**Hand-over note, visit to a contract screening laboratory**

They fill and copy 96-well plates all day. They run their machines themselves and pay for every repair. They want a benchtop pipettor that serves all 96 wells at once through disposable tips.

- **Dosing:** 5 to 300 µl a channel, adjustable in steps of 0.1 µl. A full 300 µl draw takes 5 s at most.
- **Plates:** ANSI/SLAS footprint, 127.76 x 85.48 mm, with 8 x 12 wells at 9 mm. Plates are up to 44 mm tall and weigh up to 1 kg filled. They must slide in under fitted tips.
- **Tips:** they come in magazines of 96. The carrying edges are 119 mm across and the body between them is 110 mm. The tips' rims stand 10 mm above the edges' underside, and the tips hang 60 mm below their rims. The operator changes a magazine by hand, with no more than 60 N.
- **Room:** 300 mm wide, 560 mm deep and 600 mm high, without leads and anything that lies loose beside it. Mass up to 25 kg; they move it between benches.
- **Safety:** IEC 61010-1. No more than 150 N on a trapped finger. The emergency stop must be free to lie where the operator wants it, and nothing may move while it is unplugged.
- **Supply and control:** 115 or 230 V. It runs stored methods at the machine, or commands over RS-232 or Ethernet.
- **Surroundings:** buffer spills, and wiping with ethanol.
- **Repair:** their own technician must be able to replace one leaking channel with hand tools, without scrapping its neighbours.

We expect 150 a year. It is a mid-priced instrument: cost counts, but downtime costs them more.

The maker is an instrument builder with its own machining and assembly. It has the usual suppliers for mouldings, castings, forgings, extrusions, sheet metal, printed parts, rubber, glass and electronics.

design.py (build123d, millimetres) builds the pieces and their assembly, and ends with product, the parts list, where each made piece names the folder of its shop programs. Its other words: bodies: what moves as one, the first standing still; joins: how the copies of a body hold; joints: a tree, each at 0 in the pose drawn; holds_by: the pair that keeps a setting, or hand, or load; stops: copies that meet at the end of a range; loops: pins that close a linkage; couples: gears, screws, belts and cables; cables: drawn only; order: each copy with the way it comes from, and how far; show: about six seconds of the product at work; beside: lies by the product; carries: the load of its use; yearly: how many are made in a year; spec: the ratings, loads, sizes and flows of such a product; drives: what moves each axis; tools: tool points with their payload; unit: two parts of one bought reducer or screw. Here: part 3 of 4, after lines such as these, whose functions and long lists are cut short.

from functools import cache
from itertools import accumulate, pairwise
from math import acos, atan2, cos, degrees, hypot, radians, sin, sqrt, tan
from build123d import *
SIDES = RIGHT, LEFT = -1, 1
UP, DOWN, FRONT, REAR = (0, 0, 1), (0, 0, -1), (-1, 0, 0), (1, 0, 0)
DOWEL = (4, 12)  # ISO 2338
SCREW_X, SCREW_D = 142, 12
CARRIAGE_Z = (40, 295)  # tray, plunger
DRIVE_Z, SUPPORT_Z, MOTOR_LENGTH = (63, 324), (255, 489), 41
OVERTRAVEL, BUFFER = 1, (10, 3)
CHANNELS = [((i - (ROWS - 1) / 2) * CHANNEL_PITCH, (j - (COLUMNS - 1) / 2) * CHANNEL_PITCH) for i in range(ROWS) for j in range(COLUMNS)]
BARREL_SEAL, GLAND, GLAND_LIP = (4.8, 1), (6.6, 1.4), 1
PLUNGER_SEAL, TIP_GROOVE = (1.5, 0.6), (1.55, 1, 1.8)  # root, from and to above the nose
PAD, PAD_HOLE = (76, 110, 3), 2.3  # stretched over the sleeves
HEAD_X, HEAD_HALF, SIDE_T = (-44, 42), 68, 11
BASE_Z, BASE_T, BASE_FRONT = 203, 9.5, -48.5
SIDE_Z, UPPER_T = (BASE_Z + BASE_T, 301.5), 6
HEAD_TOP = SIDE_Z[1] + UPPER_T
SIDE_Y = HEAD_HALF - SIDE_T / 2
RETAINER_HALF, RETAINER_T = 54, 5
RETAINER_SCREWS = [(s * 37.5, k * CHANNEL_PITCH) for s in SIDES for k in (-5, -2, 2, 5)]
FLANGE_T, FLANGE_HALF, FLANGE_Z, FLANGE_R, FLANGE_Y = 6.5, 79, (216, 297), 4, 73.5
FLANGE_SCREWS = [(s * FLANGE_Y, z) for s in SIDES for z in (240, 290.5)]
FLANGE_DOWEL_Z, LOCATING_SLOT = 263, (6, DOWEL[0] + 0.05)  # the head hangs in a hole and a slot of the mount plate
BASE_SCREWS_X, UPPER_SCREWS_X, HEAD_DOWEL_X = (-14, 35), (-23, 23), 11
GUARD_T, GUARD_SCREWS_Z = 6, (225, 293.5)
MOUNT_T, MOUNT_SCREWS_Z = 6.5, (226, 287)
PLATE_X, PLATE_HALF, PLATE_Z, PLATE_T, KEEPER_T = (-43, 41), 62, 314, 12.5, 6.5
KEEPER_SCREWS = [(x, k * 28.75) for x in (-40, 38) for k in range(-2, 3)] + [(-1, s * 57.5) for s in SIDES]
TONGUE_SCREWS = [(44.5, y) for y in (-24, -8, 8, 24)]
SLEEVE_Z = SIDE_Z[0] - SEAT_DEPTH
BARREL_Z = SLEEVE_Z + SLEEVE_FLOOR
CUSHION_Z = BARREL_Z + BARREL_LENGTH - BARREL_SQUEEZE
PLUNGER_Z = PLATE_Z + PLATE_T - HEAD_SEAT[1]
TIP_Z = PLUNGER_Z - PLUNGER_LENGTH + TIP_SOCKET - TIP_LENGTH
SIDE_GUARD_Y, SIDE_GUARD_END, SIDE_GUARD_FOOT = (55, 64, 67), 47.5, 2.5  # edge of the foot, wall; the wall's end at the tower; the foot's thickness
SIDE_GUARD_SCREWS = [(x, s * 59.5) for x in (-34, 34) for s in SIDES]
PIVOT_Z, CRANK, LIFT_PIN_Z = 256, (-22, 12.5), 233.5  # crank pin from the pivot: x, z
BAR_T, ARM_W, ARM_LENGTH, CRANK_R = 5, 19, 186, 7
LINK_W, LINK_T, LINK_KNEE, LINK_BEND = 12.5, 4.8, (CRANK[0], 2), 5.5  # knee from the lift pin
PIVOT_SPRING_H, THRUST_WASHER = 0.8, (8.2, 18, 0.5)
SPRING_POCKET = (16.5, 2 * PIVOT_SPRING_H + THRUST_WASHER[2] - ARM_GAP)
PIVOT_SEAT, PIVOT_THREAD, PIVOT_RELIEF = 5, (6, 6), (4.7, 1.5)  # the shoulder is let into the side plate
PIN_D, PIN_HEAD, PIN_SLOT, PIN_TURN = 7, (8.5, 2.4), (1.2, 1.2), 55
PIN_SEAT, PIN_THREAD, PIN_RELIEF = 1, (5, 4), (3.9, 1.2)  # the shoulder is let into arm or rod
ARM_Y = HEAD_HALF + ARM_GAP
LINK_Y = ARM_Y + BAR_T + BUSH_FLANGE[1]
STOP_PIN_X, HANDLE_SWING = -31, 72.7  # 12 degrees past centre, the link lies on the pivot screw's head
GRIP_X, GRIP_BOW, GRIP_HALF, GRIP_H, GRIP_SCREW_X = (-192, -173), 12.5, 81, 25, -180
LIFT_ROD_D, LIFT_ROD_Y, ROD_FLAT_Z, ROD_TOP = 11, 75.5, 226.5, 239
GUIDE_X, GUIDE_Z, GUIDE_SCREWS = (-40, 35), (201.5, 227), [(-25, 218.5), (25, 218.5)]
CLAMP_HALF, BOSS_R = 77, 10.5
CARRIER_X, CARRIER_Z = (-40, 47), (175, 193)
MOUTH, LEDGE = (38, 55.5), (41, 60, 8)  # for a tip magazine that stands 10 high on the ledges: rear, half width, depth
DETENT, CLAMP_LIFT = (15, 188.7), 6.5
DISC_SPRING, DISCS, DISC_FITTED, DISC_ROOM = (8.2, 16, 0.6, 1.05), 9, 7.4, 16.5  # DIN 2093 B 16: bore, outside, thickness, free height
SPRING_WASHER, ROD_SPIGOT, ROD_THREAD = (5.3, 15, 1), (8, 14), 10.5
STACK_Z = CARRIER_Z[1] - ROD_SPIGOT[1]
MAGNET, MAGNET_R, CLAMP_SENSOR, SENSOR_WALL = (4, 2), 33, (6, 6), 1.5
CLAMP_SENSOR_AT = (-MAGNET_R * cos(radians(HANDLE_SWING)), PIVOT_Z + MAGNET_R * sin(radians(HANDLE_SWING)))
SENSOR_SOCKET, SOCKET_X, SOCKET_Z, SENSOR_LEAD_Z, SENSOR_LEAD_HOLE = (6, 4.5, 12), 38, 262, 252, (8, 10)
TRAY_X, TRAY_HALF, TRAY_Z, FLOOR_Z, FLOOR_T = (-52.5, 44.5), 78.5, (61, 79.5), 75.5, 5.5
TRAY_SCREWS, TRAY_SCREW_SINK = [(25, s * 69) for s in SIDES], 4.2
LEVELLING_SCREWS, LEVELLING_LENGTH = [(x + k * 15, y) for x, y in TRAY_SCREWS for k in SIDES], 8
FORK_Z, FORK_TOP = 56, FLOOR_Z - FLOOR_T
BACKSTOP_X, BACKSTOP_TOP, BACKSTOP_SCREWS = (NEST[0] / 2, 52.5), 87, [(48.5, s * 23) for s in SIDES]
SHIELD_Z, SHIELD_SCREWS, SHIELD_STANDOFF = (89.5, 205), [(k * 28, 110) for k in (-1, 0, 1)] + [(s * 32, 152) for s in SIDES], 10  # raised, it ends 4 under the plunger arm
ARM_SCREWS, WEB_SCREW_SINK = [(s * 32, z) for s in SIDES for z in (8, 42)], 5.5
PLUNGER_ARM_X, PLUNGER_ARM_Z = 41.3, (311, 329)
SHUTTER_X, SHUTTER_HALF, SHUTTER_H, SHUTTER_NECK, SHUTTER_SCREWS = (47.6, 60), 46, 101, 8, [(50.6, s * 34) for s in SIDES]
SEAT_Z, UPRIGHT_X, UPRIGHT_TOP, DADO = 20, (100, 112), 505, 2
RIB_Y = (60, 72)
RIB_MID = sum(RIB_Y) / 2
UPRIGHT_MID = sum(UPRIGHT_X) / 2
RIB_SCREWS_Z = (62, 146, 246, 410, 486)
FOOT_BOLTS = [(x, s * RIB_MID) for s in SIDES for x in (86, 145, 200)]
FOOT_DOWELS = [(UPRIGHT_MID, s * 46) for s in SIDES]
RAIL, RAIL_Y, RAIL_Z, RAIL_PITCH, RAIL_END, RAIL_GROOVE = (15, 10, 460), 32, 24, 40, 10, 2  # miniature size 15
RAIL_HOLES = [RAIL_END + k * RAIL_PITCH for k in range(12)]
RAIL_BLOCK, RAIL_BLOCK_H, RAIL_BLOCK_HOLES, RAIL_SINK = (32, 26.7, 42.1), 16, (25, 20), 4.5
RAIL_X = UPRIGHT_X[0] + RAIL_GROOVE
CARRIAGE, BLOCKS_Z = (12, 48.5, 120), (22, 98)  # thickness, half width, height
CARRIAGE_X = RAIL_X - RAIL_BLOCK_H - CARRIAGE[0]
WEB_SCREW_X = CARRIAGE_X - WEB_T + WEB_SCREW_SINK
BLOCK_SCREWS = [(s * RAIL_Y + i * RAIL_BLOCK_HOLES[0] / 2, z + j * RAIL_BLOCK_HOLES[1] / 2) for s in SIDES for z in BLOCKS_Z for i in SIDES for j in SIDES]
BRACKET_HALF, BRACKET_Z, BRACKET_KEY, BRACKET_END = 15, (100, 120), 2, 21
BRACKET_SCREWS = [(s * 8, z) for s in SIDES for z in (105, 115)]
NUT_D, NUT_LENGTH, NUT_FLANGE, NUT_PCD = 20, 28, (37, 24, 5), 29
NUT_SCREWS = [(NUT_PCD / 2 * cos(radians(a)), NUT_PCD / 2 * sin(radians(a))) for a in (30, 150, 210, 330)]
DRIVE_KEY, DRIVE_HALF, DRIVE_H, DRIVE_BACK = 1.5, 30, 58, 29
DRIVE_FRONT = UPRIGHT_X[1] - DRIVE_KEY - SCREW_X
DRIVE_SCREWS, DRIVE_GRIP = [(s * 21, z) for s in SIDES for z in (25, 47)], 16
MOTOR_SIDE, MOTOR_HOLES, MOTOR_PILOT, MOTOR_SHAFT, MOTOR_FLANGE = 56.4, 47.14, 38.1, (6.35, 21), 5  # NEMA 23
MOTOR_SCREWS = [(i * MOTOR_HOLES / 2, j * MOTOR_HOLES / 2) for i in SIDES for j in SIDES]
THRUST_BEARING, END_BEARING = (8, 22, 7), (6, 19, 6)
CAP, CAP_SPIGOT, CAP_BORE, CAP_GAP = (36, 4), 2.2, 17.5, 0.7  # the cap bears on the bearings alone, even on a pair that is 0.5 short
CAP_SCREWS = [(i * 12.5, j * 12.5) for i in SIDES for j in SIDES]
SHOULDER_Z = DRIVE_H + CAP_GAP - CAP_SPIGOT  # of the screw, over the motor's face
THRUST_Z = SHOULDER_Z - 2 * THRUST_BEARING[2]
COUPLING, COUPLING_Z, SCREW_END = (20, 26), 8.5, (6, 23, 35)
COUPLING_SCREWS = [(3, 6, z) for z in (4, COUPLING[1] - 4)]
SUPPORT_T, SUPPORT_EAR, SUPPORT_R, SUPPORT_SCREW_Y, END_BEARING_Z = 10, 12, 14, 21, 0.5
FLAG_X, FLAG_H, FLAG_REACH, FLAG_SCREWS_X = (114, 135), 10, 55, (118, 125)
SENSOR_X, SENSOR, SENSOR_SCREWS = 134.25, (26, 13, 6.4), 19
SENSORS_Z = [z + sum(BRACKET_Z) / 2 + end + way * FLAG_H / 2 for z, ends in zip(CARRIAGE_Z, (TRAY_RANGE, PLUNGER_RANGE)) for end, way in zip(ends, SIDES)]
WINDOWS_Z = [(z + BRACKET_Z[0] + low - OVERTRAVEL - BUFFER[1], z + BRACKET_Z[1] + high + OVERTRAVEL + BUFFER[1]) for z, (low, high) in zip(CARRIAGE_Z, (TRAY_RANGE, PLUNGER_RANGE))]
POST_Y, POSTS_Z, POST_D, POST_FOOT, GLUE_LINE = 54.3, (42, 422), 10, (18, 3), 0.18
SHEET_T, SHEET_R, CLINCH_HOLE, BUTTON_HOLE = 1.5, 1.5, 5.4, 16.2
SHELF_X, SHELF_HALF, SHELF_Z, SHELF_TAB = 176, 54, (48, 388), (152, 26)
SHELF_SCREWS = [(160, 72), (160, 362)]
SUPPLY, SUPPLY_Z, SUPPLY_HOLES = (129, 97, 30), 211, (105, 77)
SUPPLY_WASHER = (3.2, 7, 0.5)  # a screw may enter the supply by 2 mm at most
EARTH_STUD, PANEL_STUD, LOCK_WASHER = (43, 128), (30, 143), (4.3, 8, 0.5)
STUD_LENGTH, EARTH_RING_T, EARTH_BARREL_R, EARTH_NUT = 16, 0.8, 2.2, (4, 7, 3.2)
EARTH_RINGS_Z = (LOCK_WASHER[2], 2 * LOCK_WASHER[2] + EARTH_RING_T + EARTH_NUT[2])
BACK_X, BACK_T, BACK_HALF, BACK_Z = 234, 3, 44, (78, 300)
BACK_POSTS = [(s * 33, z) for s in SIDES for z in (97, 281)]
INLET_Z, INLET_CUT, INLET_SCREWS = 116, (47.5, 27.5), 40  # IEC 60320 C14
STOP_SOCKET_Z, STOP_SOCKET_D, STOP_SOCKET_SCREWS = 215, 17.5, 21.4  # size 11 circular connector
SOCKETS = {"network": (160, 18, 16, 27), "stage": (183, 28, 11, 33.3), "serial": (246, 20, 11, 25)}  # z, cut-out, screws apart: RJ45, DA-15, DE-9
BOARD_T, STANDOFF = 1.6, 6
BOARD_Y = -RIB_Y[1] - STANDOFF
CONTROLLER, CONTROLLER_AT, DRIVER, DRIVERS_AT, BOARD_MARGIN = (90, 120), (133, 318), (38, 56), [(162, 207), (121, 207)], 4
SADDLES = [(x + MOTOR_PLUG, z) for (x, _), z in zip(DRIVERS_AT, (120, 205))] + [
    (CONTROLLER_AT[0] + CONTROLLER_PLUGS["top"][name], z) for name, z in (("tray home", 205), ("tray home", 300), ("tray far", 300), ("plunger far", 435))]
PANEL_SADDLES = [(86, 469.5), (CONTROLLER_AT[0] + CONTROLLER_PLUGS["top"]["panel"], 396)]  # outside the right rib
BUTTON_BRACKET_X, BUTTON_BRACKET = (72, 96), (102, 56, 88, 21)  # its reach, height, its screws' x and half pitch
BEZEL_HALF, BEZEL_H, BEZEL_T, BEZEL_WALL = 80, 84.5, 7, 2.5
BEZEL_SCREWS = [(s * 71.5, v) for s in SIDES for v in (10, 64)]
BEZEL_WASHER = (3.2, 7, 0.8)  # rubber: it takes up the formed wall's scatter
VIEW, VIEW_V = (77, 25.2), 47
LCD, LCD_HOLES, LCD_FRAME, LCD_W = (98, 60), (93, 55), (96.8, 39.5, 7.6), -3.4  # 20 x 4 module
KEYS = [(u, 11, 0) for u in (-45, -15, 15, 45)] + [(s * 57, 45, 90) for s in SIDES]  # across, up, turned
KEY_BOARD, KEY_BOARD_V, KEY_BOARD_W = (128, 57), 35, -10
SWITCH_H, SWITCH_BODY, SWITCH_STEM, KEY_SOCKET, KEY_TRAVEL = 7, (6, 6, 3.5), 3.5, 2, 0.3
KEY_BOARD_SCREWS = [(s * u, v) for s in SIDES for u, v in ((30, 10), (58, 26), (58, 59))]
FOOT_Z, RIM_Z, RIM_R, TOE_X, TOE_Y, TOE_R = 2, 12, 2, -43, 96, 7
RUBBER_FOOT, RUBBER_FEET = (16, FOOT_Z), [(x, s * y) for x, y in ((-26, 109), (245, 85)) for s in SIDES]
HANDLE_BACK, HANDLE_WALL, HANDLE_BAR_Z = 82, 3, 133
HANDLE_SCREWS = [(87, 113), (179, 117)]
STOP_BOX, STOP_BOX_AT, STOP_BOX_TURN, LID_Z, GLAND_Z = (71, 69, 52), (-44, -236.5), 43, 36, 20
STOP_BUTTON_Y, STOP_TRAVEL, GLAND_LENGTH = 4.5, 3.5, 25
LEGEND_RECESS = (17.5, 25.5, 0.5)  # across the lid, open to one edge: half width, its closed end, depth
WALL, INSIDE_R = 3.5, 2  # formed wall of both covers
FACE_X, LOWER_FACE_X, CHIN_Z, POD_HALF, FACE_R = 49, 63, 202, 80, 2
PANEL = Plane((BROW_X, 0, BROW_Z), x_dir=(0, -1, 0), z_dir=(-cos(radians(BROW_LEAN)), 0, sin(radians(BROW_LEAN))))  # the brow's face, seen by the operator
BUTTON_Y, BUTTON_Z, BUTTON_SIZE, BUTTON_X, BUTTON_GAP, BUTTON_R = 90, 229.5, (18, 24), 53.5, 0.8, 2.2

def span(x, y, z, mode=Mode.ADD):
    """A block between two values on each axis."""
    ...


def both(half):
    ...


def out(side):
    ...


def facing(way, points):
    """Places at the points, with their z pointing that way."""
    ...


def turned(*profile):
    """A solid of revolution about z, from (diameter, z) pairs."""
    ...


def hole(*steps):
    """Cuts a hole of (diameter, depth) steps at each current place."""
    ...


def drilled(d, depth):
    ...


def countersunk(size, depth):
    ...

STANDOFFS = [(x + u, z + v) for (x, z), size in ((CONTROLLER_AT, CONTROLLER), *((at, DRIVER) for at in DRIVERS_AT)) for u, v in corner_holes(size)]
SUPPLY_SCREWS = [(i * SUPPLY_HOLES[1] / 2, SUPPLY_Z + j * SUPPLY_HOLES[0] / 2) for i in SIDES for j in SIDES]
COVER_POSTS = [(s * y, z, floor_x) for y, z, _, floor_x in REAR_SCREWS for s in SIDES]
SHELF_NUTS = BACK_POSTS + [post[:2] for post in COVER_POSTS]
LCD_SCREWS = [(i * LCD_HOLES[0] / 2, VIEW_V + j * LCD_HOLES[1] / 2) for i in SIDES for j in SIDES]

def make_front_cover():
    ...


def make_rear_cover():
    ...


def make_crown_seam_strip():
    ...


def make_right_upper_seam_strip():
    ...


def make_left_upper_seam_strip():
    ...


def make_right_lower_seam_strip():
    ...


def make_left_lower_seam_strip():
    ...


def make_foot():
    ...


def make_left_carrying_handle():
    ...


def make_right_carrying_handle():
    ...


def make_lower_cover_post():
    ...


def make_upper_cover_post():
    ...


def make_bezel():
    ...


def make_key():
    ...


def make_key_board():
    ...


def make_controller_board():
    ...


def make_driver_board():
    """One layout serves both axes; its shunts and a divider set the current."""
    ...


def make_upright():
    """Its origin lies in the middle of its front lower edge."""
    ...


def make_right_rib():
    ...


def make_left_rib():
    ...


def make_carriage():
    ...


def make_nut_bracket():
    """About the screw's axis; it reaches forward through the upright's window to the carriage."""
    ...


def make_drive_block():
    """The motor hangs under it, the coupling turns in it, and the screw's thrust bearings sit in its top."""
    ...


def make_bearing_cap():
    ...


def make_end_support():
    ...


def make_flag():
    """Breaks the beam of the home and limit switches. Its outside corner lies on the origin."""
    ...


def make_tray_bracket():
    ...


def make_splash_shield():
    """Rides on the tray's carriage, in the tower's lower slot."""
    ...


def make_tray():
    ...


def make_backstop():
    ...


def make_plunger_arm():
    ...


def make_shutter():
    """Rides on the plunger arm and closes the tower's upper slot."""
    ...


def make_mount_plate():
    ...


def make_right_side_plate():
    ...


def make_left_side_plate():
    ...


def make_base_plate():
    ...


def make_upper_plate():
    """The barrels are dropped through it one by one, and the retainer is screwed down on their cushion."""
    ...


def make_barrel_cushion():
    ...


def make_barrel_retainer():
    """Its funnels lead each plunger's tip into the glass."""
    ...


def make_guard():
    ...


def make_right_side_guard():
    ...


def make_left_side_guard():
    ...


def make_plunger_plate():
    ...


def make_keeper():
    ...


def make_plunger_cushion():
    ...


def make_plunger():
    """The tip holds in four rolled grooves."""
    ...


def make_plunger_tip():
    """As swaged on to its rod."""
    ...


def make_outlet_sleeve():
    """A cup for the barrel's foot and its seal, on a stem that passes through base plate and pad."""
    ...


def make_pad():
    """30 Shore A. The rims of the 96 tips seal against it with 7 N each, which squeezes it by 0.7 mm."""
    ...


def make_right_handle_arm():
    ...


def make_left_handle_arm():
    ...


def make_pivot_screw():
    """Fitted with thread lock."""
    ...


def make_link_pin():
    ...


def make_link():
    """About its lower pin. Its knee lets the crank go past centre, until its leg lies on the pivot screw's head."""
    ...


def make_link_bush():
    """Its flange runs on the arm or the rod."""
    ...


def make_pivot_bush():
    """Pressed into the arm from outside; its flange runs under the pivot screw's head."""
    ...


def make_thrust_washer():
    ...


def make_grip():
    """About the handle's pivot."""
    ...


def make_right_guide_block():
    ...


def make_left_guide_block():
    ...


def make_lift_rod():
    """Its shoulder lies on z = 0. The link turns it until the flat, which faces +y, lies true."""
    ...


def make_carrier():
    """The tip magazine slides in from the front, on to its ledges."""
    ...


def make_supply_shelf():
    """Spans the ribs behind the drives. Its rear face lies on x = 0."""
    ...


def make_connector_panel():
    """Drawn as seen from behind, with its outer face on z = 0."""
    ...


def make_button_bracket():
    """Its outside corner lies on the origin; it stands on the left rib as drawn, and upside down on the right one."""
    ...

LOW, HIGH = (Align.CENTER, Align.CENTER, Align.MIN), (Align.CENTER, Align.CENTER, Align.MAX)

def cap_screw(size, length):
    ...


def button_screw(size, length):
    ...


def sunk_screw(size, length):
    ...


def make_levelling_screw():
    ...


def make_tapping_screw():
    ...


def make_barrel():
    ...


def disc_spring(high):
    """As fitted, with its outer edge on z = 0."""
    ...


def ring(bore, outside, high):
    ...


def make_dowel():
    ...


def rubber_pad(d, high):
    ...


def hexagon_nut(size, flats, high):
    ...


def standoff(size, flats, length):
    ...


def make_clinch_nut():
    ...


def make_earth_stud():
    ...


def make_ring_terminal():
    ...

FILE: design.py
def make_saddle():
    """It sticks on y = 0, and its lead runs along z."""
    with BuildPart() as saddle:
        span(both(5.5), (0, 1.5), both(5.5))
        span(both(3.7), (0, 20), both(1.5))
        span(both(2.5), (3, 18.6), both(1.5), Mode.SUBTRACT)
    return saddle.part


def make_circlip():
    with BuildPart() as clip:
        add(ring(5.7, 8.6, 0.7))
        span((0, 6), both(0.5), (0, 0.7), Mode.SUBTRACT)
    return clip.part


def make_ball_plunger():
    with BuildPart() as plunger:
        add(turned((0, 0), (5, 0), (6, -0.5), (6, -13.5), (5, -14), (0, -14)))
        with Locations((0, 0, -13.25)):
            Sphere(1.75)
        Box(6, 1, 3, mode=Mode.SUBTRACT)
    return plunger.part


def o_ring(bore, cord):
    with BuildPart() as seal:
        Torus((bore + cord) / 2, cord / 2)
    return seal.part


def inner_ring(bore, outside, wide):
    return ring(bore, bore + 0.32 * (outside - bore), wide)


def outer_ring(bore, outside, wide):
    """With the balls and shields, which stand back from its faces."""
    inside, race = bore + 0.32 * (outside - bore) + 0.5, outside - 0.3 * (outside - bore)
    return turned((inside, 0.4), (race, 0.4), (race, 0), (outside - 0.6, 0), (outside, 0.3), (outside, wide - 0.3), (outside - 0.6, wide), (race, wide), (race, wide - 0.4), (inside, wide - 0.4))


def rail_bar(length, play):
    w, waist, h = RAIL[0] / 2 + play, 6.3 + play, RAIL[1]
    with BuildPart() as bar:
        with BuildSketch():
            Polygon((play, 0), (play, w), (-0.45 * h, w), (-0.58 * h, waist), (-0.68 * h, waist), (-0.8 * h, w), (-0.95 * h - play, w), (-h - play, w - 0.5), (-h - play, 0), align=None)
            mirror(about=Plane.XZ)
        extrude(amount=length, dir=UP)
    return bar.part


def make_rail():
    with BuildPart() as rail:
        add(rail_bar(RAIL[2], 0))
        with Locations(facing(FRONT, [(-RAIL[1], 0, z) for z in RAIL_HOLES])):
            hole((6, 0), (6, RAIL_SINK), (3.5, RAIL_SINK), (3.5, RAIL[1]))
    return rail.part


RAIL_BLOCK_THREADS = [(i * RAIL_BLOCK_HOLES[0] / 2, j * RAIL_BLOCK_HOLES[1] / 2) for i in SIDES for j in SIDES]


def make_rail_block():
    wide, steel, length = RAIL_BLOCK
    with BuildPart() as block:
        span((-RAIL_BLOCK_H, -4), both(wide / 2), both(steel / 2))
        span((0.6 - RAIL_BLOCK_H, -4), both(wide / 2 - 0.5), both(length / 2))
        add(Pos(0, 0, -length) * rail_bar(2 * length, 0.05), mode=Mode.SUBTRACT)
        with Locations(facing(FRONT, [(-RAIL_BLOCK_H, y, z) for y, z in RAIL_BLOCK_THREADS])):
            drilled(3, 4)
    return block.part


def make_motor():
    """Its flange's face lies on z = 0, and the leads leave at -y."""
    with BuildPart() as case:
        Box(MOTOR_SIDE, MOTOR_SIDE, MOTOR_LENGTH, align=HIGH)
        chamfer(case.edges().filter_by(Axis.Z), 4)
        with BuildSketch(Plane.XY.offset(-MOTOR_FLANGE)):
            with PolarLocations(MOTOR_HOLES / sqrt(2) + 5.2, 4, 45):
                SlotOverall(20, 9.6)
        extrude(amount=-MOTOR_LENGTH, mode=Mode.SUBTRACT)
        Cylinder(MOTOR_PILOT / 2, 1.6, align=LOW)
        span(both(4), (-MOTOR_SIDE / 2 - 2, 0), (8 - MOTOR_LENGTH, 13 - MOTOR_LENGTH))
        with Locations(MOTOR_SCREWS):
            drilled(5.1, MOTOR_FLANGE)
        with Locations((0, 0, 1.6)):
            drilled(MOTOR_SHAFT[0] + 0.2, 16)
    return case.part


def make_motor_shaft():
    d, length = MOTOR_SHAFT
    with BuildPart() as shaft:
        add(turned((0, -14), (d, -14), (d, length - 0.4), (d - 0.8, length), (0, length)))
        span(both(d), (d / 2 - 0.5, d), (6, length), Mode.SUBTRACT)
    return shaft.part


def make_coupling():
    d, length = COUPLING
    with BuildPart() as coupling:
        add(turned((MOTOR_SHAFT[0], 0), (d, 0), (d, length), (SCREW_END[0], length), (SCREW_END[0], length / 2), (MOTOR_SHAFT[0], length / 2)))
        for k in range(4):  # the beam's cuts
            add(Pos(0, 0, 9 + 2.5 * k) * ring(d - 3, d + 1, 0.6), mode=Mode.SUBTRACT)
        for z0, z1 in ((0, 8), (length - 8, length)):  # slit hubs
            span(both(0.4), (0, d), (z0, z1), Mode.SUBTRACT)
        with Locations(facing(REAR, COUPLING_SCREWS)):
            hole((2.8, 0), (2.8, 3), (2.5, 3), (2.5, 12))
            Cylinder(2.4, d / 2, align=LOW, mode=Mode.SUBTRACT)
    return coupling.part


def screw_length(axis):
    return SUPPORT_Z[axis] + END_BEARING_Z - DRIVE_Z[axis] - SHOULDER_Z


def drive_screw(axis):
    """Its lower shoulder lies on z = 0."""
    top, (end_d, end, neck) = screw_length(axis), SCREW_END
    journal, (k, _, wide) = THRUST_BEARING[0], END_BEARING
    end, neck = end - SHOULDER_Z, neck - SHOULDER_Z
    return turned((0, end), (end_d - 1, end), (end_d, end + 0.5), (end_d, neck), (journal - 1, neck), (journal, neck + 0.5), (journal, 0), (SCREW_D - 1, 0), (SCREW_D, 0.5), (SCREW_D, top - 1.2), (SCREW_D - 2.4, top), (k, top),
                  (k, top + wide), (5.7, top + wide), (5.7, top + wide + 0.8), (k, top + wide + 0.8), (k, top + 8.5), (k - 1, top + 9), (0, top + 9))


def make_drive_nut():
    """Its flange seats on z = 0."""
    d, flats, t = NUT_FLANGE
    with BuildPart() as nut:
        add(turned((SCREW_D + 0.2, t), (d, t), (d, 0), (NUT_D - 0.02, 0), (NUT_D - 0.02, t - NUT_LENGTH + 0.8), (NUT_D - 1.6, t - NUT_LENGTH), (SCREW_D + 0.2, t - NUT_LENGTH)))
        span(both(d), both(flats / 2), both(NUT_LENGTH), Mode.INTERSECT)
        with Locations([(x, y, t) for x, y in NUT_SCREWS]):
            drilled(4.5, t)
    return nut.part


def make_slot_sensor():
    """It seats on y = 0, with its prongs toward +y."""
    length, high, wide = SENSOR
    with BuildPart() as sensor:
        span(both(length / 2), (0, 3), both(wide / 2))
        span(both(6.3), (0, high), both(wide / 2))
        span(both(2.5), (3.5, high), both(wide), Mode.SUBTRACT)
        with Locations(facing(out(LEFT), [(k * SENSOR_SCREWS / 2, 3, 0) for k in SIDES])):
            drilled(3.2, 3)
    return sensor.part


def make_clamp_sensor():
    """Its face lies on z = 0, and its lead leaves at the other end."""
    d, length = CLAMP_SENSOR
    return turned((0, 0), (d - 0.6, 0), (d, 0.3), (d, length), (0, length))


def make_sensor_socket():
    """It sticks on y = 0; the frame's lead plugs in from below."""
    wide, t, high = SENSOR_SOCKET
    with BuildPart() as socket:
        span(both(wide / 2), (0, t), (0, high))
        span(both(1), (t - 0.5, t), (0, high / 2), Mode.SUBTRACT)
    return socket.part


def make_magnet():
    d, high = MAGNET
    return turned((0, 0), (d - 0.4, 0), (d, 0.2), (d, high - 0.2), (d - 0.4, high), (0, high))


SUPPLY_TERMINALS = {name: (SUPPLY[0] / 2 - 8.5, 9.5 * k - 40.75, 19.5) for k, name in enumerate(("V+", "V+ 2", "V-", "V- 2", "earth", "N", "L"))}


def make_supply():
    """Its base lies on z = 0, with the terminals at +x."""
    length, wide, high = SUPPLY
    with BuildPart() as supply:
        span((-length / 2, length / 2 - 17), both(wide / 2), (0, high))
        span(both(length / 2), both(wide / 2), (0, 3))
        span((length / 2 - 17, length / 2 - 2), (-46.25, 21.75), (0, 17))
        with Locations(list(SUPPLY_TERMINALS.values())):
            Cylinder(3.3, 2.5, align=HIGH)
        with Locations((-8.5, 0, high)):
            with GridLocations(12, 12, 8, 7):
                drilled(6, 2)
        with Locations(facing(DOWN, [(i * SUPPLY_HOLES[0] / 2, j * SUPPLY_HOLES[1] / 2, 0) for i in SIDES for j in SIDES])):
            drilled(3, 3)
    return supply.part


def make_inlet():
    """C14 inlet, fuse drawer and rocker switch. Its flange seats on z = 0."""
    with BuildPart() as inlet:
        with BuildSketch():
            RectangleRounded(51.5, 31, 2)
            Polygon((-20, 15), (-20, -15), (-3, -25), (3, -25), (20, -15), (20, 15), (3, 25), (-3, 25), align=None)
        extrude(amount=3)
        with BuildSketch():
            RectangleRounded(INLET_CUT[0] - 0.4, INLET_CUT[1] - 0.4, 2.3)
        extrude(amount=-24)
        with BuildSketch(Plane.XY.offset(3)):
            with Locations(Location((13.5, 0), 90)):
                Polygon((-12.3, -8.3), (12.3, -8.3), (12.3, 3.3), (7.3, 8.3), (-7.3, 8.3), (-12.3, 3.3), align=None)
        extrude(amount=-16.5, mode=Mode.SUBTRACT)
        with Locations((15.5, -7, -14), (15.5, 7, -14), (11.5, 0, -14)):
            Box(4, 2, 15.5, align=LOW)
        with Locations([(*tab, -24) for tab in INLET_TABS.values()]):
            Box(4.8, 0.8, 16)
        span((-4, 3.5), both(12), (2, 3), Mode.SUBTRACT)
        with BuildSketch(Plane.YZ.offset(-20.3)):
            Polygon((-8.8, 3), (8.8, 3), (8.8, 6.5), (0, 4.2), (-8.8, 4), align=None)
        extrude(amount=12.6)
        with Locations([(0, k * INLET_SCREWS / 2, 3) for k in SIDES]):
            countersunk(3, 3)
    return inlet.part


INLET_TABS = {"L": (-17.5, 4), "N": (-10.5, 4), "earth": (11.5, 0)}


def data_socket(name):
    _, wide, high, apart = SOCKETS[name]
    with BuildPart() as socket:
        with BuildSketch():
            RectangleRounded(apart + 6, high + 2, 1.5)
        extrude(amount=1)
        with BuildSketch():
            RectangleRounded(wide - 0.5, high - 0.5, 2.2)
        extrude(amount=-16)
        if name == "network":
            span(both(5.9), both(4.2), (-13, 1), Mode.SUBTRACT)
        else:
            with BuildSketch(Plane.XY.offset(1)) as shell:
                Trapezoid(wide - 2, 8, 80)
                fillet(shell.vertices(), 2)
            extrude(amount=6)
            pins = 5 if name == "serial" else 8
            with Locations([((k - (n - 1) / 2) * 2.77, y, 7) for n, y in ((pins, -1.42), (pins - 1, 1.42)) for k in range(n)]):
                drilled(1.1, 4)
        with Locations([(s * apart / 2, 0, 1) for s in SIDES]):
            drilled(3.2, 1)
    return socket.part


def make_stop_socket():
    with BuildPart() as socket:
        with BuildSketch():
            RectangleRounded(28.6, 28.6, 3)
        extrude(amount=2.4)
        add(turned((0, -16), (STOP_SOCKET_D - 0.4, -16), (STOP_SOCKET_D - 0.4, 0), (16, 0), (16, 14), (0, 14)))
        with Locations([(i * STOP_SOCKET_SCREWS / 2, j * STOP_SOCKET_SCREWS / 2, 2.4) for i in SIDES for j in SIDES]):
            drilled(3.2, 2.4)
    return socket.part


def make_stop_plug():
    """With its coupling ring and cable clamp; it shares its origin with the socket."""
    with BuildPart() as plug:
        add(turned((16, 5), (25, 5), (25, 20), (21, 20), (21, 23), (23, 23), (23, 33), (15, 43), (14, 43), (14, 56), (7, 56), (7, 52), (0, 52), (0, 14), (16, 14)))
        with BuildSketch(Plane.YZ):
            with Locations((0, 49)):
                SlotOverall(24, 8)
            with Locations((0, 52)):
                Rectangle(8, 10, mode=Mode.SUBTRACT)
        extrude(amount=4, both=True)
        with Locations(facing(FRONT, [(-4, k * 8, 49) for k in SIDES])):
            Cylinder(2.5, 1.8, align=LOW)
    return plug.part


def make_push_button():
    """16 mm lit push button. Its bezel seats on z = 0, the barrel points to -z."""
    with BuildPart() as button:
        with BuildSketch():
            RectangleRounded(*BUTTON_SIZE, 1.5)
        extrude(amount=BUTTON_BRACKET_X[0] - BUTTON_X - 3)
        Cylinder(8, 12, align=HIGH)
        span(both(5.5), both(5.5), (-22, 0))
    return button.part


def make_button_lens():
    with BuildPart() as lens:
        with BuildSketch(Plane.XY.offset(BUTTON_BRACKET_X[0] - BUTTON_X - 3)):
            RectangleRounded(BUTTON_SIZE[0] - 2, BUTTON_SIZE[1] - 3, 1)
        extrude(amount=3)
        fillet(lens.edges().group_by(Axis.Z)[-1], 0.6)
    return lens.part


def make_display():
    """Its board's front lies on z = 0."""
    with BuildPart() as display:
        Box(*LCD, BOARD_T, align=HIGH)
        Box(*LCD_FRAME, align=LOW)
        with Locations((0, 0, LCD_FRAME[2])):
            Box(*VIEW, 1, mode=Mode.SUBTRACT)
        span((-40.3, 0.4), (26.2, 28.8), (-BOARD_T - 2.5, 0))
        with GridLocations(*LCD_HOLES, 2, 2):
            drilled(2.6, BOARD_T)
    return display.part


def make_key_switch():
    with BuildPart() as switch:
        Box(*SWITCH_BODY, align=LOW)
        with Locations((0, 0, SWITCH_BODY[2])):
            drilled(SWITCH_STEM + 0.1, 1.5 + KEY_TRAVEL)
    return switch.part


def make_switch_stem():
    low = SWITCH_BODY[2] - 1.5
    return turned((0, low), (SWITCH_STEM, low), (SWITCH_STEM, SWITCH_H), (0, SWITCH_H))


def stop_box_body():
    with BuildPart() as box:
        with BuildSketch():
            RectangleRounded(*STOP_BOX[:2], 4)
        extrude(amount=STOP_BOX[2])
        fillet(box.edges().group_by(Axis.Z)[-1], 1.5)
    return box.part


def stop_lid_room():
    with BuildPart() as room:
        span(both(40), both(40), (LID_Z, 60))
        with BuildSketch(Plane.XZ.offset(2 - STOP_BOX[1] / 2)) as tongue:
            Polygon((-18, LID_Z), (-9, 14), (9, 14), (18, LID_Z), align=None)
            fillet(tongue.vertices().group_by(Axis.Y)[0], 4)
        extrude(amount=-4)
    return room.part


def make_stop_box_base():
    with BuildPart() as base:
        add(stop_box_body())
        add(stop_lid_room(), mode=Mode.SUBTRACT)
        span(both(STOP_BOX[0] / 2 - 9), both(STOP_BOX[1] / 2 - 4), (2.5, LID_Z), Mode.SUBTRACT)
        with Locations(facing(FRONT, [(0.6 - STOP_BOX[0] / 2, 0, GLAND_Z - 3)]) + facing(out(RIGHT), [(0, 0.6 - STOP_BOX[1] / 2, GLAND_Z - 3)])):  # knock-outs
            add(ring(18.5, 21.5, 1), mode=Mode.SUBTRACT)
        with Locations(facing(REAR, [(STOP_BOX[0] / 2, 0, GLAND_Z)])):
            drilled(16, 9)
    return base.part

def make_stop_box_lid():
    top = STOP_BOX[2]
    with BuildPart() as lid:
        add(stop_box_body())
        add(stop_lid_room(), mode=Mode.INTERSECT)
        span(both(LEGEND_RECESS[0]), (-STOP_BOX[1], LEGEND_RECESS[1]), (top - LEGEND_RECESS[2], top), Mode.SUBTRACT)
        with Locations((0, STOP_BUTTON_Y, top)):
            drilled(22, top - LID_Z)
        with Locations([(i * (STOP_BOX[0] / 2 - 5.5), j * (STOP_BOX[1] / 2 - 5.5), top) for i in SIDES for j in SIDES]):  # its four screws
            drilled(8, 3)
            add(turned((0, -3), (6.5, -3), (6.5, -2), (4, -1), (0, -1)))
            Box(4.5, 0.9, 4, mode=Mode.SUBTRACT)
            Box(0.9, 4.5, 4, mode=Mode.SUBTRACT)
    return lid.part


def make_stop_collar():
    """The operator's body, with the contact block under it."""
    top = STOP_BOX[2] - LEGEND_RECESS[2]
    return turned((0, 8), (22, 8), (22, top), (30, top), (30, top + 6), (29, top + 7), (26.2, top + 7), (26.2, top + 1), (16.1, top + 1), (16.1, top - 8 - STOP_TRAVEL), (0, top - 8 - STOP_TRAVEL))


def make_stop_head():
    top = STOP_BOX[2] - LEGEND_RECESS[2]
    skirt = top + 7 + STOP_TRAVEL
    with BuildPart() as head:
        add(turned((0, top - 8), (16, top - 8), (16, skirt - 5), (26, skirt - 5), (26, skirt), (33, skirt + 0.5), (39, skirt + 8), (39, skirt + 11), (37, skirt + 12.5), (22, skirt + 14), (22, skirt + 13.6), (0, skirt + 14)))
        with Locations((0, 0, skirt)):
            with PolarLocations(20, 20):
                Cylinder(1.6, 8, align=LOW, mode=Mode.SUBTRACT)
    return head.part


def make_gland():
    with BuildPart() as gland:
        add(turned((7, -8), (16, -8), (16, 0), (21, 0), (21, GLAND_LENGTH - 4), (19, GLAND_LENGTH - 1.5), (14, GLAND_LENGTH), (7, GLAND_LENGTH)))
        for z, high in ((0, 5), (7, 11)):
            with BuildSketch(Plane.XY.offset(z)):
                RegularPolygon(11, 6, major_radius=False)
                Circle(8, mode=Mode.SUBTRACT)
            extrude(amount=high)
    return gland.part


# ================================================================ assembly
AXES = 0, 1  # tray, plunger
BRACKET_TOP = [z + BRACKET_Z[1] for z in CARRIAGE_Z]
BRACKET_MID = [z + sum(BRACKET_Z) / 2 for z in CARRIAGE_Z]
SHIELD_X = CARRIAGE_X - SHIELD_STANDOFF - SHEET_T
BACK = Plane.YZ.offset(BACK_X)
SUPPLY_PLACE = Plane((SHELF_X, 0, SUPPLY_Z), x_dir=DOWN, z_dir=REAR).location
STOP_PLACE = Location((*STOP_BOX_AT, 0), (0, 0, STOP_BOX_TURN))
CRANK_Z = PIVOT_Z + CRANK[1]
PINS = [(CRANK[0], CRANK_Z), (0, LIFT_PIN_Z)]
BUTTON_PLACES = [Plane((BUTTON_BRACKET_X[0], s * BUTTON_Y, BUTTON_Z), x_dir=(0, -1, 0), z_dir=FRONT).location for s in SIDES]
EARTH_PLACES = [Plane((SHELF_X, *EARTH_STUD), x_dir=DOWN, z_dir=REAR).location, Plane((BACK_X - BACK_T, *PANEL_STUD), x_dir=DOWN, z_dir=FRONT).location]


def flat_on(side, y, z, t):
    """The place of a flat clamp piece whose inner face lies y from the middle."""
    return Plane.XZ.location * Pos(0, z, y if side == RIGHT else -y - t)


def on_sides(y, points):
    """Places on both sides, right first, facing outward."""
    return [place for s in SIDES for place in facing(out(s), [(x, s * y, z) for x, z in points])]


def disc_places():
    """Cone to cone, from the washer up, right stack first."""
    step = DISC_FITTED / DISCS
    return [facing(UP if k % 2 else DOWN, [(0, s * LIFT_ROD_Y, STACK_Z + step * (k + 1 - k % 2))])[0] for s in SIDES for k in range(DISCS)]


def pivot_spring_places():
    """Cone to cone, from the pocket's floor outward, right pair first."""
    floor = HEAD_HALF - SPRING_POCKET[1]
    return [facing(out(way * s), [(0, s * y, PIVOT_Z)])[0] for s in SIDES for way, y in ((1, floor), (-1, floor + 2 * PIVOT_SPRING_H))]


def at(places, piece):
    return [(place if isinstance(place, Location) else Pos(place)) * piece for place in places]


if __name__ == "__main__":
    assembly = Compound(children=[
        Location() * make_foot(),  # Foot-1
        *at([(x, y, FOOT_Z) for x, y in RUBBER_FEET], rubber_pad(*RUBBER_FOOT)),  # Rubber foot
        *at(facing(DOWN, [(x, y, FOOT_Z) for x, y in FOOT_BOLTS]), sunk_screw(6, 30)),  # Foot bolt
        *at([(x, y, SEAT_Z - DOWEL[1] / 2) for x, y in FOOT_DOWELS], make_dowel()),  # Foot dowel
        Pos(UPRIGHT_X[0], 0, SEAT_Z) * make_upright(),  # Upright-1
        Pos(0, -RIB_Y[0], 0) * make_right_rib(),  # Right rib-1
        Pos(0, RIB_Y[0], 0) * make_left_rib(),  # Left rib-1
        *at(on_sides(RIB_Y[1], [(UPRIGHT_MID, z) for z in RIB_SCREWS_Z]), cap_screw(6, 20)),  # Rib screw
        *at([(RAIL_X, s * RAIL_Y, RAIL_Z) for s in SIDES], make_rail()),  # Rail
        *at(facing(FRONT, [(RAIL_X - RAIL[1] + RAIL_SINK, s * RAIL_Y, RAIL_Z + z) for s in SIDES for z in RAIL_HOLES]), cap_screw(3, 12)),  # Rail screw
        *at([(RAIL_X, s * RAIL_Y, z0 + z) for z0 in CARRIAGE_Z for s in SIDES for z in BLOCKS_Z], make_rail_block()),  # Rail block
        *at([(CARRIAGE_X, 0, z) for z in CARRIAGE_Z], make_carriage()),  # Carriage
        *at(facing(FRONT, [(CARRIAGE_X + 5.5, y, z0 + z) for z0 in CARRIAGE_Z for y, z in BLOCK_SCREWS]), cap_screw(3, 10)),  # Block screw
        *at([(SCREW_X, 0, z + BRACKET_Z[0]) for z in CARRIAGE_Z], make_nut_bracket()),  # Nut bracket
        *at(facing(FRONT, [(CARRIAGE_X + 4.5, y, z0 + z) for z0 in CARRIAGE_Z for y, z in BRACKET_SCREWS]), cap_screw(4, 16)),  # Bracket screw
        *at([(FLAG_X[1], -BRACKET_HALF, z) for z in BRACKET_MID], make_flag()),  # Flag
        *at(facing(out(RIGHT), [(x, -BRACKET_HALF - SHEET_T, z) for z in BRACKET_MID for x in FLAG_SCREWS_X]), button_screw(3, 8)),  # Flag screw
        *at([place for low, top in WINDOWS_Z for place in facing(DOWN, [(UPRIGHT_MID - 0.7, 0, low)]) + facing(UP, [(UPRIGHT_MID - 0.7, 0, top)])], rubber_pad(*BUFFER)),  # End buffer
        Pos(SCREW_X, 0, DRIVE_Z[0] + SHOULDER_Z) * drive_screw(0),  # Lead screw-1
        Pos(SCREW_X, 0, BRACKET_TOP[0]) * make_drive_nut(),  # Lead screw nut-1
        Pos(SCREW_X, 0, DRIVE_Z[1] + SHOULDER_Z) * drive_screw(1),  # Ball screw-1
        Pos(SCREW_X, 0, BRACKET_TOP[1]) * make_drive_nut(),  # Ball nut-1
        *at([(SCREW_X + x, y, z + NUT_FLANGE[2]) for z in BRACKET_TOP for x, y in NUT_SCREWS], button_screw(4, 12)),  # Nut screw
        *at([(SCREW_X, 0, z) for z in DRIVE_Z], make_drive_block()),  # Drive block
        *at(facing(REAR, [(SCREW_X + DRIVE_FRONT + DRIVE_GRIP, y, z0 + z) for z0 in DRIVE_Z for y, z in DRIVE_SCREWS]), cap_screw(5, 25)),  # Drive block screw
        *at([(SCREW_X, 0, z + THRUST_Z + k * THRUST_BEARING[2]) for z in DRIVE_Z for k in (0, 1)], outer_ring(*THRUST_BEARING)),  # Thrust bearing outer ring
        *at([(SCREW_X, 0, z + THRUST_Z + k * THRUST_BEARING[2]) for z in DRIVE_Z for k in (0, 1)], inner_ring(*THRUST_BEARING)),  # Thrust bearing inner ring
        *at([(SCREW_X, 0, z + DRIVE_H + CAP_GAP) for z in DRIVE_Z], make_bearing_cap()),  # Bearing cap
        *at([(SCREW_X + x, y, z + DRIVE_H + CAP_GAP + CAP[1]) for z in DRIVE_Z for x, y in CAP_SCREWS], button_screw(3, 10)),  # Bearing cap screw
        *at([(SCREW_X, 0, z + THRUST_Z - 4) for z in DRIVE_Z], hexagon_nut(8, 13, 4)),  # Lock nut
        *at([(SCREW_X, 0, z + COUPLING_Z) for z in DRIVE_Z], make_coupling()),  # Coupling
        *at(facing(REAR, [(SCREW_X + x, y, z0 + COUPLING_Z + z) for z0 in DRIVE_Z for x, y, z in COUPLING_SCREWS]), cap_screw(2.5, 8)),  # Coupling screw
        *at([(SCREW_X, 0, z) for z in DRIVE_Z], make_motor()),  # Stepper motor
        *at([(SCREW_X, 0, z) for z in DRIVE_Z], make_motor_shaft()),  # Stepper motor shaft
        *at(facing(DOWN, [(SCREW_X + x, y, z - MOTOR_FLANGE) for z in DRIVE_Z for x, y in MOTOR_SCREWS]), cap_screw(5, 16)),  # Motor screw
        *at([(SCREW_X, 0, z) for z in SUPPORT_Z], make_end_support()),  # End support
        *at(facing(REAR, [(SCREW_X + DRIVE_FRONT + SUPPORT_EAR, s * SUPPORT_SCREW_Y, z + SUPPORT_T / 2) for z in SUPPORT_Z for s in SIDES]), cap_screw(4, 20)),  # End support screw
        *at([(SCREW_X, 0, z + END_BEARING_Z) for z in SUPPORT_Z], outer_ring(*END_BEARING)),  # End bearing outer ring
        *at([(SCREW_X, 0, z + END_BEARING_Z) for z in SUPPORT_Z], inner_ring(*END_BEARING)),  # End bearing inner ring
        *at([(SCREW_X, 0, z + END_BEARING_Z + END_BEARING[2]) for z in SUPPORT_Z], make_circlip()),  # Circlip
        *at([(SENSOR_X, -RIB_Y[0], z) for z in SENSORS_Z], make_slot_sensor()),  # Home and limit switch
        *at(facing(out(LEFT), [(SENSOR_X + k * SENSOR_SCREWS / 2, 3 - RIB_Y[0], z) for z in SENSORS_Z for k in SIDES]), button_screw(3, 10)),  # Switch screw
        *at([(x, -RIB_Y[0], z) for x, z in SADDLES] + [Location((x, -RIB_Y[1], z), (0, 0, 180)) for x, z in PANEL_SADDLES], make_saddle()),  # Wire saddle

        Pos(0, 0, TRAY_Z[0]) * make_tray_bracket(),  # Tray bracket-1
        Pos(0, 0, PLUNGER_ARM_Z[0]) * make_plunger_arm(),  # Plunger arm-1
        *at(facing(FRONT, [(WEB_SCREW_X, y, z0 + z) for z0 in CARRIAGE_Z for y, z in ARM_SCREWS]), cap_screw(5, 16)),  # Web screw
        Pos(0, 0, TRAY_Z[0]) * make_tray(),  # Tray-1
        *at(facing(DOWN, [(x, y, TRAY_Z[0] + TRAY_SCREW_SINK) for x, y in TRAY_SCREWS]), cap_screw(4, 10)),  # Tray screw
        *at(facing(DOWN, [(x, y, FORK_TOP - LEVELLING_LENGTH) for x, y in LEVELLING_SCREWS]), make_levelling_screw()),  # Levelling screw
        Pos(0, 0, FORK_TOP) * make_backstop(),  # Backstop-1
        *at([(x, y, BACKSTOP_TOP - 3.5) for x, y in BACKSTOP_SCREWS], cap_screw(3, 20)),  # Backstop screw
        *at(facing(FRONT, [(CARRIAGE_X, y, z) for y, z in SHIELD_SCREWS]), standoff(3, 5.5, SHIELD_STANDOFF)),  # Shield standoff
        Plane.YZ.offset(SHIELD_X).location * make_splash_shield(),  # Splash shield-1
        *at(facing(FRONT, [(SHIELD_X, y, z) for y, z in SHIELD_SCREWS]), button_screw(3, 6)),  # Shield screw
        Pos(SHUTTER_X[1], 0, PLUNGER_ARM_Z[1]) * make_shutter(),  # Shutter-1
        *at([(x, y, PLUNGER_ARM_Z[1] + SHEET_T) for x, y in SHUTTER_SCREWS], button_screw(3, 8)),  # Shutter screw

        Pos(HEAD_X[1], 0, BASE_Z) * make_mount_plate(),  # Mount plate-1
        *at(facing(FRONT, [(HEAD_X[1], s * RIB_MID, z) for s in SIDES for z in MOUNT_SCREWS_Z]), sunk_screw(5, 16)),  # Mount screw
        Pos(0, 0, BASE_Z) * make_base_plate(),  # Base plate-1
        Pos(0, -HEAD_HALF, SIDE_Z[0]) * make_right_side_plate(),  # Right side plate-1
        Pos(0, HEAD_HALF, SIDE_Z[0]) * make_left_side_plate(),  # Left side plate-1
        *at(facing(REAR, [(HEAD_X[1] - FLANGE_T, s * FLANGE_Y, FLANGE_DOWEL_Z) for s in SIDES]), make_dowel()),  # Locating pin
        facing(out(LEFT), [(CLAMP_SENSOR_AT[0], SENSOR_WALL - HEAD_HALF, CLAMP_SENSOR_AT[1])])[0] * make_clamp_sensor(),  # Clamp sensor-1
        Pos(SOCKET_X, SIDE_T - HEAD_HALF, SOCKET_Z) * make_sensor_socket(),  # Clamp sensor socket-1
        Pos(0, 0, SIDE_Z[1]) * make_upper_plate(),  # Upper plate-1
        Pos(0, 0, CUSHION_Z) * make_barrel_cushion(),  # Barrel cushion-1
        Pos(0, 0, HEAD_TOP - RETAINER_T) * make_barrel_retainer(),  # Barrel retainer-1
        *at([(x, y, HEAD_TOP) for x, y in RETAINER_SCREWS], sunk_screw(3, 12)),  # Retainer screw
        Pos(0, 0, HEAD_TOP) * make_right_side_guard(),  # Right side guard-1
        Pos(0, 0, HEAD_TOP) * make_left_side_guard(),  # Left side guard-1
        *at([(x, y, HEAD_TOP + SIDE_GUARD_FOOT) for x, y in SIDE_GUARD_SCREWS], sunk_screw(3, 8)),  # Side guard screw
        *at([(HEAD_DOWEL_X, s * SIDE_Y, z) for z in (SIDE_Z[0] + 7 - DOWEL[1], SIDE_Z[1] - 7) for s in SIDES], make_dowel()),  # Head dowel
        *at(facing(DOWN, [(x, s * SIDE_Y, BASE_Z + 4) for x in BASE_SCREWS_X for s in SIDES]), cap_screw(4, 12)),  # Base screw
        *at([(x, s * SIDE_Y, HEAD_TOP) for x in UPPER_SCREWS_X for s in SIDES], sunk_screw(4, 12)),  # Upper screw
        *at(facing(FRONT, [(HEAD_X[1] - FLANGE_T, y, z) for y, z in FLANGE_SCREWS]), cap_screw(4, 12)),  # Flange screw
        Pos(HEAD_X[0], 0, SIDE_Z[0]) * make_guard(),  # Guard-1
        *at(facing(FRONT, [(HEAD_X[0] - GUARD_T + 3, s * SIDE_Y, z) for s in SIDES for z in GUARD_SCREWS_Z]), cap_screw(3, 10)),  # Guard screw
        *at([(x, y, SLEEVE_Z) for x, y in CHANNELS], make_outlet_sleeve()),  # Outlet sleeve
        *at([(x, y, SIDE_Z[0] - GLAND_LIP - GLAND[1] / 2) for x, y in CHANNELS], o_ring(*BARREL_SEAL)),  # Barrel seal
        *at([(x, y, BARREL_Z) for x, y in CHANNELS], make_barrel()),  # Barrel
        *at([(x, y, PLUNGER_Z) for x, y in CHANNELS], make_plunger()),  # Plunger
        *at([(x, y, TIP_Z) for x, y in CHANNELS], make_plunger_tip()),  # Plunger tip
        *at([(x, y, TIP_Z + sum(TIP_GROOVE[1:]) / 2) for x, y in CHANNELS], o_ring(*PLUNGER_SEAL)),  # Plunger seal
        Pos(0, 0, BASE_Z - PAD[2]) * make_pad(),  # Sealing pad-1
        Pos(0, 0, PLATE_Z) * make_plunger_plate(),  # Plunger plate-1
        Pos(0, 0, PLATE_Z + PLATE_T) * make_plunger_cushion(),  # Plunger cushion-1
        Pos(0, 0, PLATE_Z + PLATE_T) * make_keeper(),  # Keeper-1
        *at([(x, y, PLATE_Z + PLATE_T + KEEPER_T) for x, y in KEEPER_SCREWS], button_screw(3, 12)),  # Keeper screw
        *at([(x, y, PLUNGER_ARM_Z[1]) for x, y in TONGUE_SCREWS], button_screw(3, 16)),  # Tongue screw

        Pos(0, -LIFT_ROD_Y, GUIDE_Z[0]) * make_right_guide_block(),  # Right guide block-1
        Pos(0, LIFT_ROD_Y, GUIDE_Z[0]) * make_left_guide_block(),  # Left guide block-1
        *at(on_sides(CLAMP_HALF - 4.2, GUIDE_SCREWS), cap_screw(4, 12)),  # Guide screw
        *at([Location((0, s * LIFT_ROD_Y, CARRIER_Z[1]), (0, 0, 90 - 90 * s)) for s in SIDES], make_lift_rod()),  # Lift rod
        Pos(0, 0, CARRIER_Z[0]) * make_carrier(),  # Magazine carrier-1
        *at(disc_places(), disc_spring(DISC_FITTED / DISCS)),  # Disc spring
        *at(facing(DOWN, [(0, s * LIFT_ROD_Y, STACK_Z) for s in SIDES]), ring(*SPRING_WASHER)),  # Spring washer
        *at(facing(DOWN, [(0, s * LIFT_ROD_Y, STACK_Z - SPRING_WASHER[2]) for s in SIDES]), button_screw(5, 10)),  # Carrier screw
        *at(facing(out(RIGHT), [(DETENT[0], -LEDGE[1] - 14, DETENT[1])]), make_ball_plunger()),  # Magazine detent
        flat_on(RIGHT, ARM_Y, PIVOT_Z, BAR_T) * make_right_handle_arm(),  # Right handle arm-1
        flat_on(LEFT, ARM_Y, PIVOT_Z, BAR_T) * make_left_handle_arm(),  # Left handle arm-1
        flat_on(RIGHT, ARM_Y + 0.1, PIVOT_Z, BAR_T) * Pos(-MAGNET_R, 0) * make_magnet(),  # Handle magnet-1
        Pos(0, 0, PIVOT_Z) * make_grip(),  # Grip-1
        *at(facing(DOWN, [(GRIP_SCREW_X, s * (ARM_Y + BAR_T / 2), PIVOT_Z - GRIP_H / 2) for s in SIDES]), sunk_screw(3, 8)),  # Grip screw
        *at([place * Rot(X=180) for place in on_sides(ARM_Y + BAR_T, [(0, PIVOT_Z)])], make_pivot_bush()),  # Pivot bush
        *at(pivot_spring_places(), disc_spring(PIVOT_SPRING_H)),  # Pivot spring
        *at(on_sides(ARM_Y - THRUST_WASHER[2], [(0, PIVOT_Z)]), make_thrust_washer()),  # Thrust washer
        *at(on_sides(HEAD_HALF - PIVOT_SEAT, [(0, PIVOT_Z)]), make_pivot_screw()),  # Pivot screw
        *at(on_sides(HEAD_HALF - DOWEL[1] / 2, [(STOP_PIN_X, PIVOT_Z - ARM_W / 2 - DOWEL[0] / 2)]), make_dowel()),  # Stop pin
        *at([flat_on(s, LINK_Y, LIFT_PIN_Z, LINK_T) for s in SIDES], make_link()),  # Link
        *at(on_sides(LINK_Y, PINS), make_link_bush()),  # Link bush
        *at([place * Rot(Z=PIN_TURN) for place in on_sides(ARM_Y + BAR_T - PIN_SEAT, PINS)], make_link_pin()),  # Link pin

        Location() * make_front_cover(),  # Front cover-1
        Location() * make_crown_seam_strip(),  # Crown seam strip-1
        Location() * make_right_upper_seam_strip(),  # Right upper seam strip-1
        Location() * make_left_upper_seam_strip(),  # Left upper seam strip-1
        Location() * make_right_lower_seam_strip(),  # Right lower seam strip-1
        Location() * make_left_lower_seam_strip(),  # Left lower seam strip-1
        *at(facing(REAR, [(LOWER_FACE_X + WALL + GLUE_LINE, s * POST_Y, POSTS_Z[0]) for s in SIDES]), make_lower_cover_post()),  # Lower cover post
        *at(facing(REAR, [(FACE_X + WALL + GLUE_LINE, s * POST_Y, POSTS_Z[1]) for s in SIDES]), make_upper_cover_post()),  # Upper cover post
        *at(facing(REAR, [(UPRIGHT_X[0], s * POST_Y, z) for z in POSTS_Z for s in SIDES]), turned((4, 0), (5, 0), (5, -8), (4, -8))),  # Post insert
        *at(facing(REAR, [(UPRIGHT_X[1], s * POST_Y, z) for z in POSTS_Z for s in SIDES]), cap_screw(4, 20)),  # Front cover screw
        Location() * make_rear_cover(),  # Rear cover-1
        *at(facing(REAR, [(x, y, z) for y, z, x in COVER_POSTS]), button_screw(4, 12)),  # Rear cover screw
        Location() * make_right_carrying_handle(),  # Right carrying handle-1
        Location() * make_left_carrying_handle(),  # Left carrying handle-1
        *at(on_sides(HANDLE_BACK + HANDLE_WALL - 1, HANDLE_SCREWS), ring(5.3, 10, 1)),  # Carrying handle washer
        *at(on_sides(HANDLE_BACK + HANDLE_WALL, HANDLE_SCREWS), cap_screw(5, 25)),  # Carrying handle screw
        PANEL.location * make_bezel(),  # Bezel-1
        *at([PANEL * place for place in facing(DOWN, [(u, v, 0) for u, v in BEZEL_SCREWS])], turned((3, 0), (4, 0), (4, -4), (3, -4))),  # Bezel insert
        *at([PANEL * place for place in facing(DOWN, [(u, v, -WALL) for u, v in BEZEL_SCREWS])], ring(*BEZEL_WASHER)),  # Bezel washer
        *at([PANEL * place for place in facing(DOWN, [(u, v, -WALL - BEZEL_WASHER[2]) for u, v in BEZEL_SCREWS])], button_screw(3, 8)),  # Bezel screw
        *at([PANEL * Location((u, v, BEZEL_T - BEZEL_WALL), (0, 0, turn)) for u, v, turn in KEYS], make_key()),  # Key
        PANEL * Pos(0, VIEW_V, LCD_W) * make_display(),  # Display-1
        *at([PANEL * place for place in facing(DOWN, [(u, v, LCD_W - BOARD_T) for u, v in LCD_SCREWS])], make_tapping_screw()),  # Display screw
        PANEL * Pos(0, KEY_BOARD_V, KEY_BOARD_W - BOARD_T) * make_key_board(),  # Key board-1
        *at([PANEL * Pos(u, v, KEY_BOARD_W) for u, v, _ in KEYS], make_key_switch()),  # Key switch
        *at([PANEL * Pos(u, v, KEY_BOARD_W) for u, v, _ in KEYS], make_switch_stem()),  # Key switch stem
        *at([PANEL * place for place in facing(DOWN, [(u, v, KEY_BOARD_W - BOARD_T) for u, v in KEY_BOARD_SCREWS])], make_tapping_screw()),  # Key board screw
        *at([Location((BUTTON_BRACKET_X[0], s * RIB_Y[1], BUTTON_Z), (90 - 90 * s, 0, 0)) for s in SIDES], make_button_bracket()),  # Button bracket
        *at(on_sides(RIB_Y[1] + SHEET_T, [(BUTTON_BRACKET[2], BUTTON_Z + k * BUTTON_BRACKET[3]) for k in SIDES]), button_screw(3, 8)),  # Button bracket screw
        BUTTON_PLACES[0] * make_push_button(),  # Dispense button-1
        BUTTON_PLACES[0] * make_button_lens(),  # Dispense button lens-1
        BUTTON_PLACES[1] * make_push_button(),  # Halt button-1
        BUTTON_PLACES[1] * make_button_lens(),  # Halt button lens-1
        *at([place * Pos(0, 0, -SHEET_T - 2.5) for place in BUTTON_PLACES], hexagon_nut(16, 19, 2.5)),  # Button nut

        *at(facing(out(RIGHT), [(x, -RIB_Y[1], z) for x, z in STANDOFFS]), standoff(3, 5.5, STANDOFF)),  # Board standoff
        Plane.XZ * Pos(*CONTROLLER_AT, -BOARD_Y) * make_controller_board(),  # Controller board-1
        Plane.XZ * Pos(*DRIVERS_AT[0], -BOARD_Y) * make_driver_board(),  # Tray driver board-1
        Plane.XZ * Pos(*DRIVERS_AT[1], -BOARD_Y) * make_driver_board(),  # Driver board-1
        *at(facing(out(RIGHT), [(x, BOARD_Y - BOARD_T, z) for x, z in STANDOFFS]), button_screw(3, 6)),  # Board screw
        Pos(SHELF_X, 0, 0) * make_supply_shelf(),  # Supply shelf-1
        *at(facing(FRONT, [(SHELF_X - SHEET_T, y, z) for y, z in SHELF_NUTS]) + [place for s in SIDES for place in facing(out(-s), [(x, s * (RIB_Y[0] - SHEET_T), z) for x, z in SHELF_SCREWS])], make_clinch_nut()),  # Clinch nut
        *at(on_sides(RIB_Y[1], SHELF_SCREWS), ring(*LOCK_WASHER)),  # Bonding washer
        *at(on_sides(RIB_Y[1] + LOCK_WASHER[2], SHELF_SCREWS), button_screw(4, 16)),  # Shelf screw
        SUPPLY_PLACE * make_supply(),  # Power supply-1
        *at(facing(FRONT, [(SHELF_X - SHEET_T, y, z) for y, z in SUPPLY_SCREWS]), ring(*SUPPLY_WASHER)),  # Supply washer
        *at(facing(FRONT, [(SHELF_X - SHEET_T - SUPPLY_WASHER[2], y, z) for y, z in SUPPLY_SCREWS]), button_screw(3, 4)),  # Supply screw
        *at([place * Pos(0, 0, -t) for place, t in zip(EARTH_PLACES, (SHEET_T, BACK_T))], make_earth_stud()),  # Earth stud
        *at([place * Location((0, 0, z), (0, 0, turn * k)) for place, turn in zip(EARTH_PLACES, (-90, 180)) for k, z in enumerate(EARTH_RINGS_Z)], make_ring_terminal()),  # Earth ring terminal

        *at([place * Pos(0, 0, z) for place in EARTH_PLACES for z in (0, *(under + EARTH_RING_T for under in EARTH_RINGS_Z))], ring(*LOCK_WASHER)),  # Earth lock washer
        *at([place * Pos(0, 0, z + EARTH_RING_T + LOCK_WASHER[2]) for place in EARTH_PLACES for z in EARTH_RINGS_Z], hexagon_nut(*EARTH_NUT)),  # Earth nut
        *at(facing(REAR, [(SHELF_X, y, z) for y, z in BACK_POSTS]), standoff(4, 7, BACK_X - BACK_T - SHELF_X)),  # Panel standoff
        *at(facing(REAR, [(SHELF_X, y, z) for y, z, _ in COVER_POSTS[:2]]), standoff(4, 7, COVER_POSTS[0][2] - WALL - SHELF_X)),  # Upper cover standoff
        *at(facing(REAR, [(SHELF_X, y, z) for y, z, _ in COVER_POSTS[2:]]), standoff(4, 7, COVER_POSTS[2][2] - WALL - SHELF_X)),  # Lower cover standoff
        BACK.location * make_connector_panel(),  # Connector panel-1
        *at([BACK * Pos(y, z) for y, z in BACK_POSTS], button_screw(4, 10)),  # Panel screw
        BACK * Pos(0, INLET_Z) * make_inlet(),  # Mains inlet-1
        *at([BACK * Pos(0, INLET_Z + k * INLET_SCREWS / 2, 3) for k in SIDES], sunk_screw(3, 8)),  # Inlet screw
        BACK * Pos(0, SOCKETS["network"][0]) * data_socket("network"),  # Network socket-1
        BACK * Pos(0, SOCKETS["stage"][0]) * data_socket("stage"),  # Stage socket-1
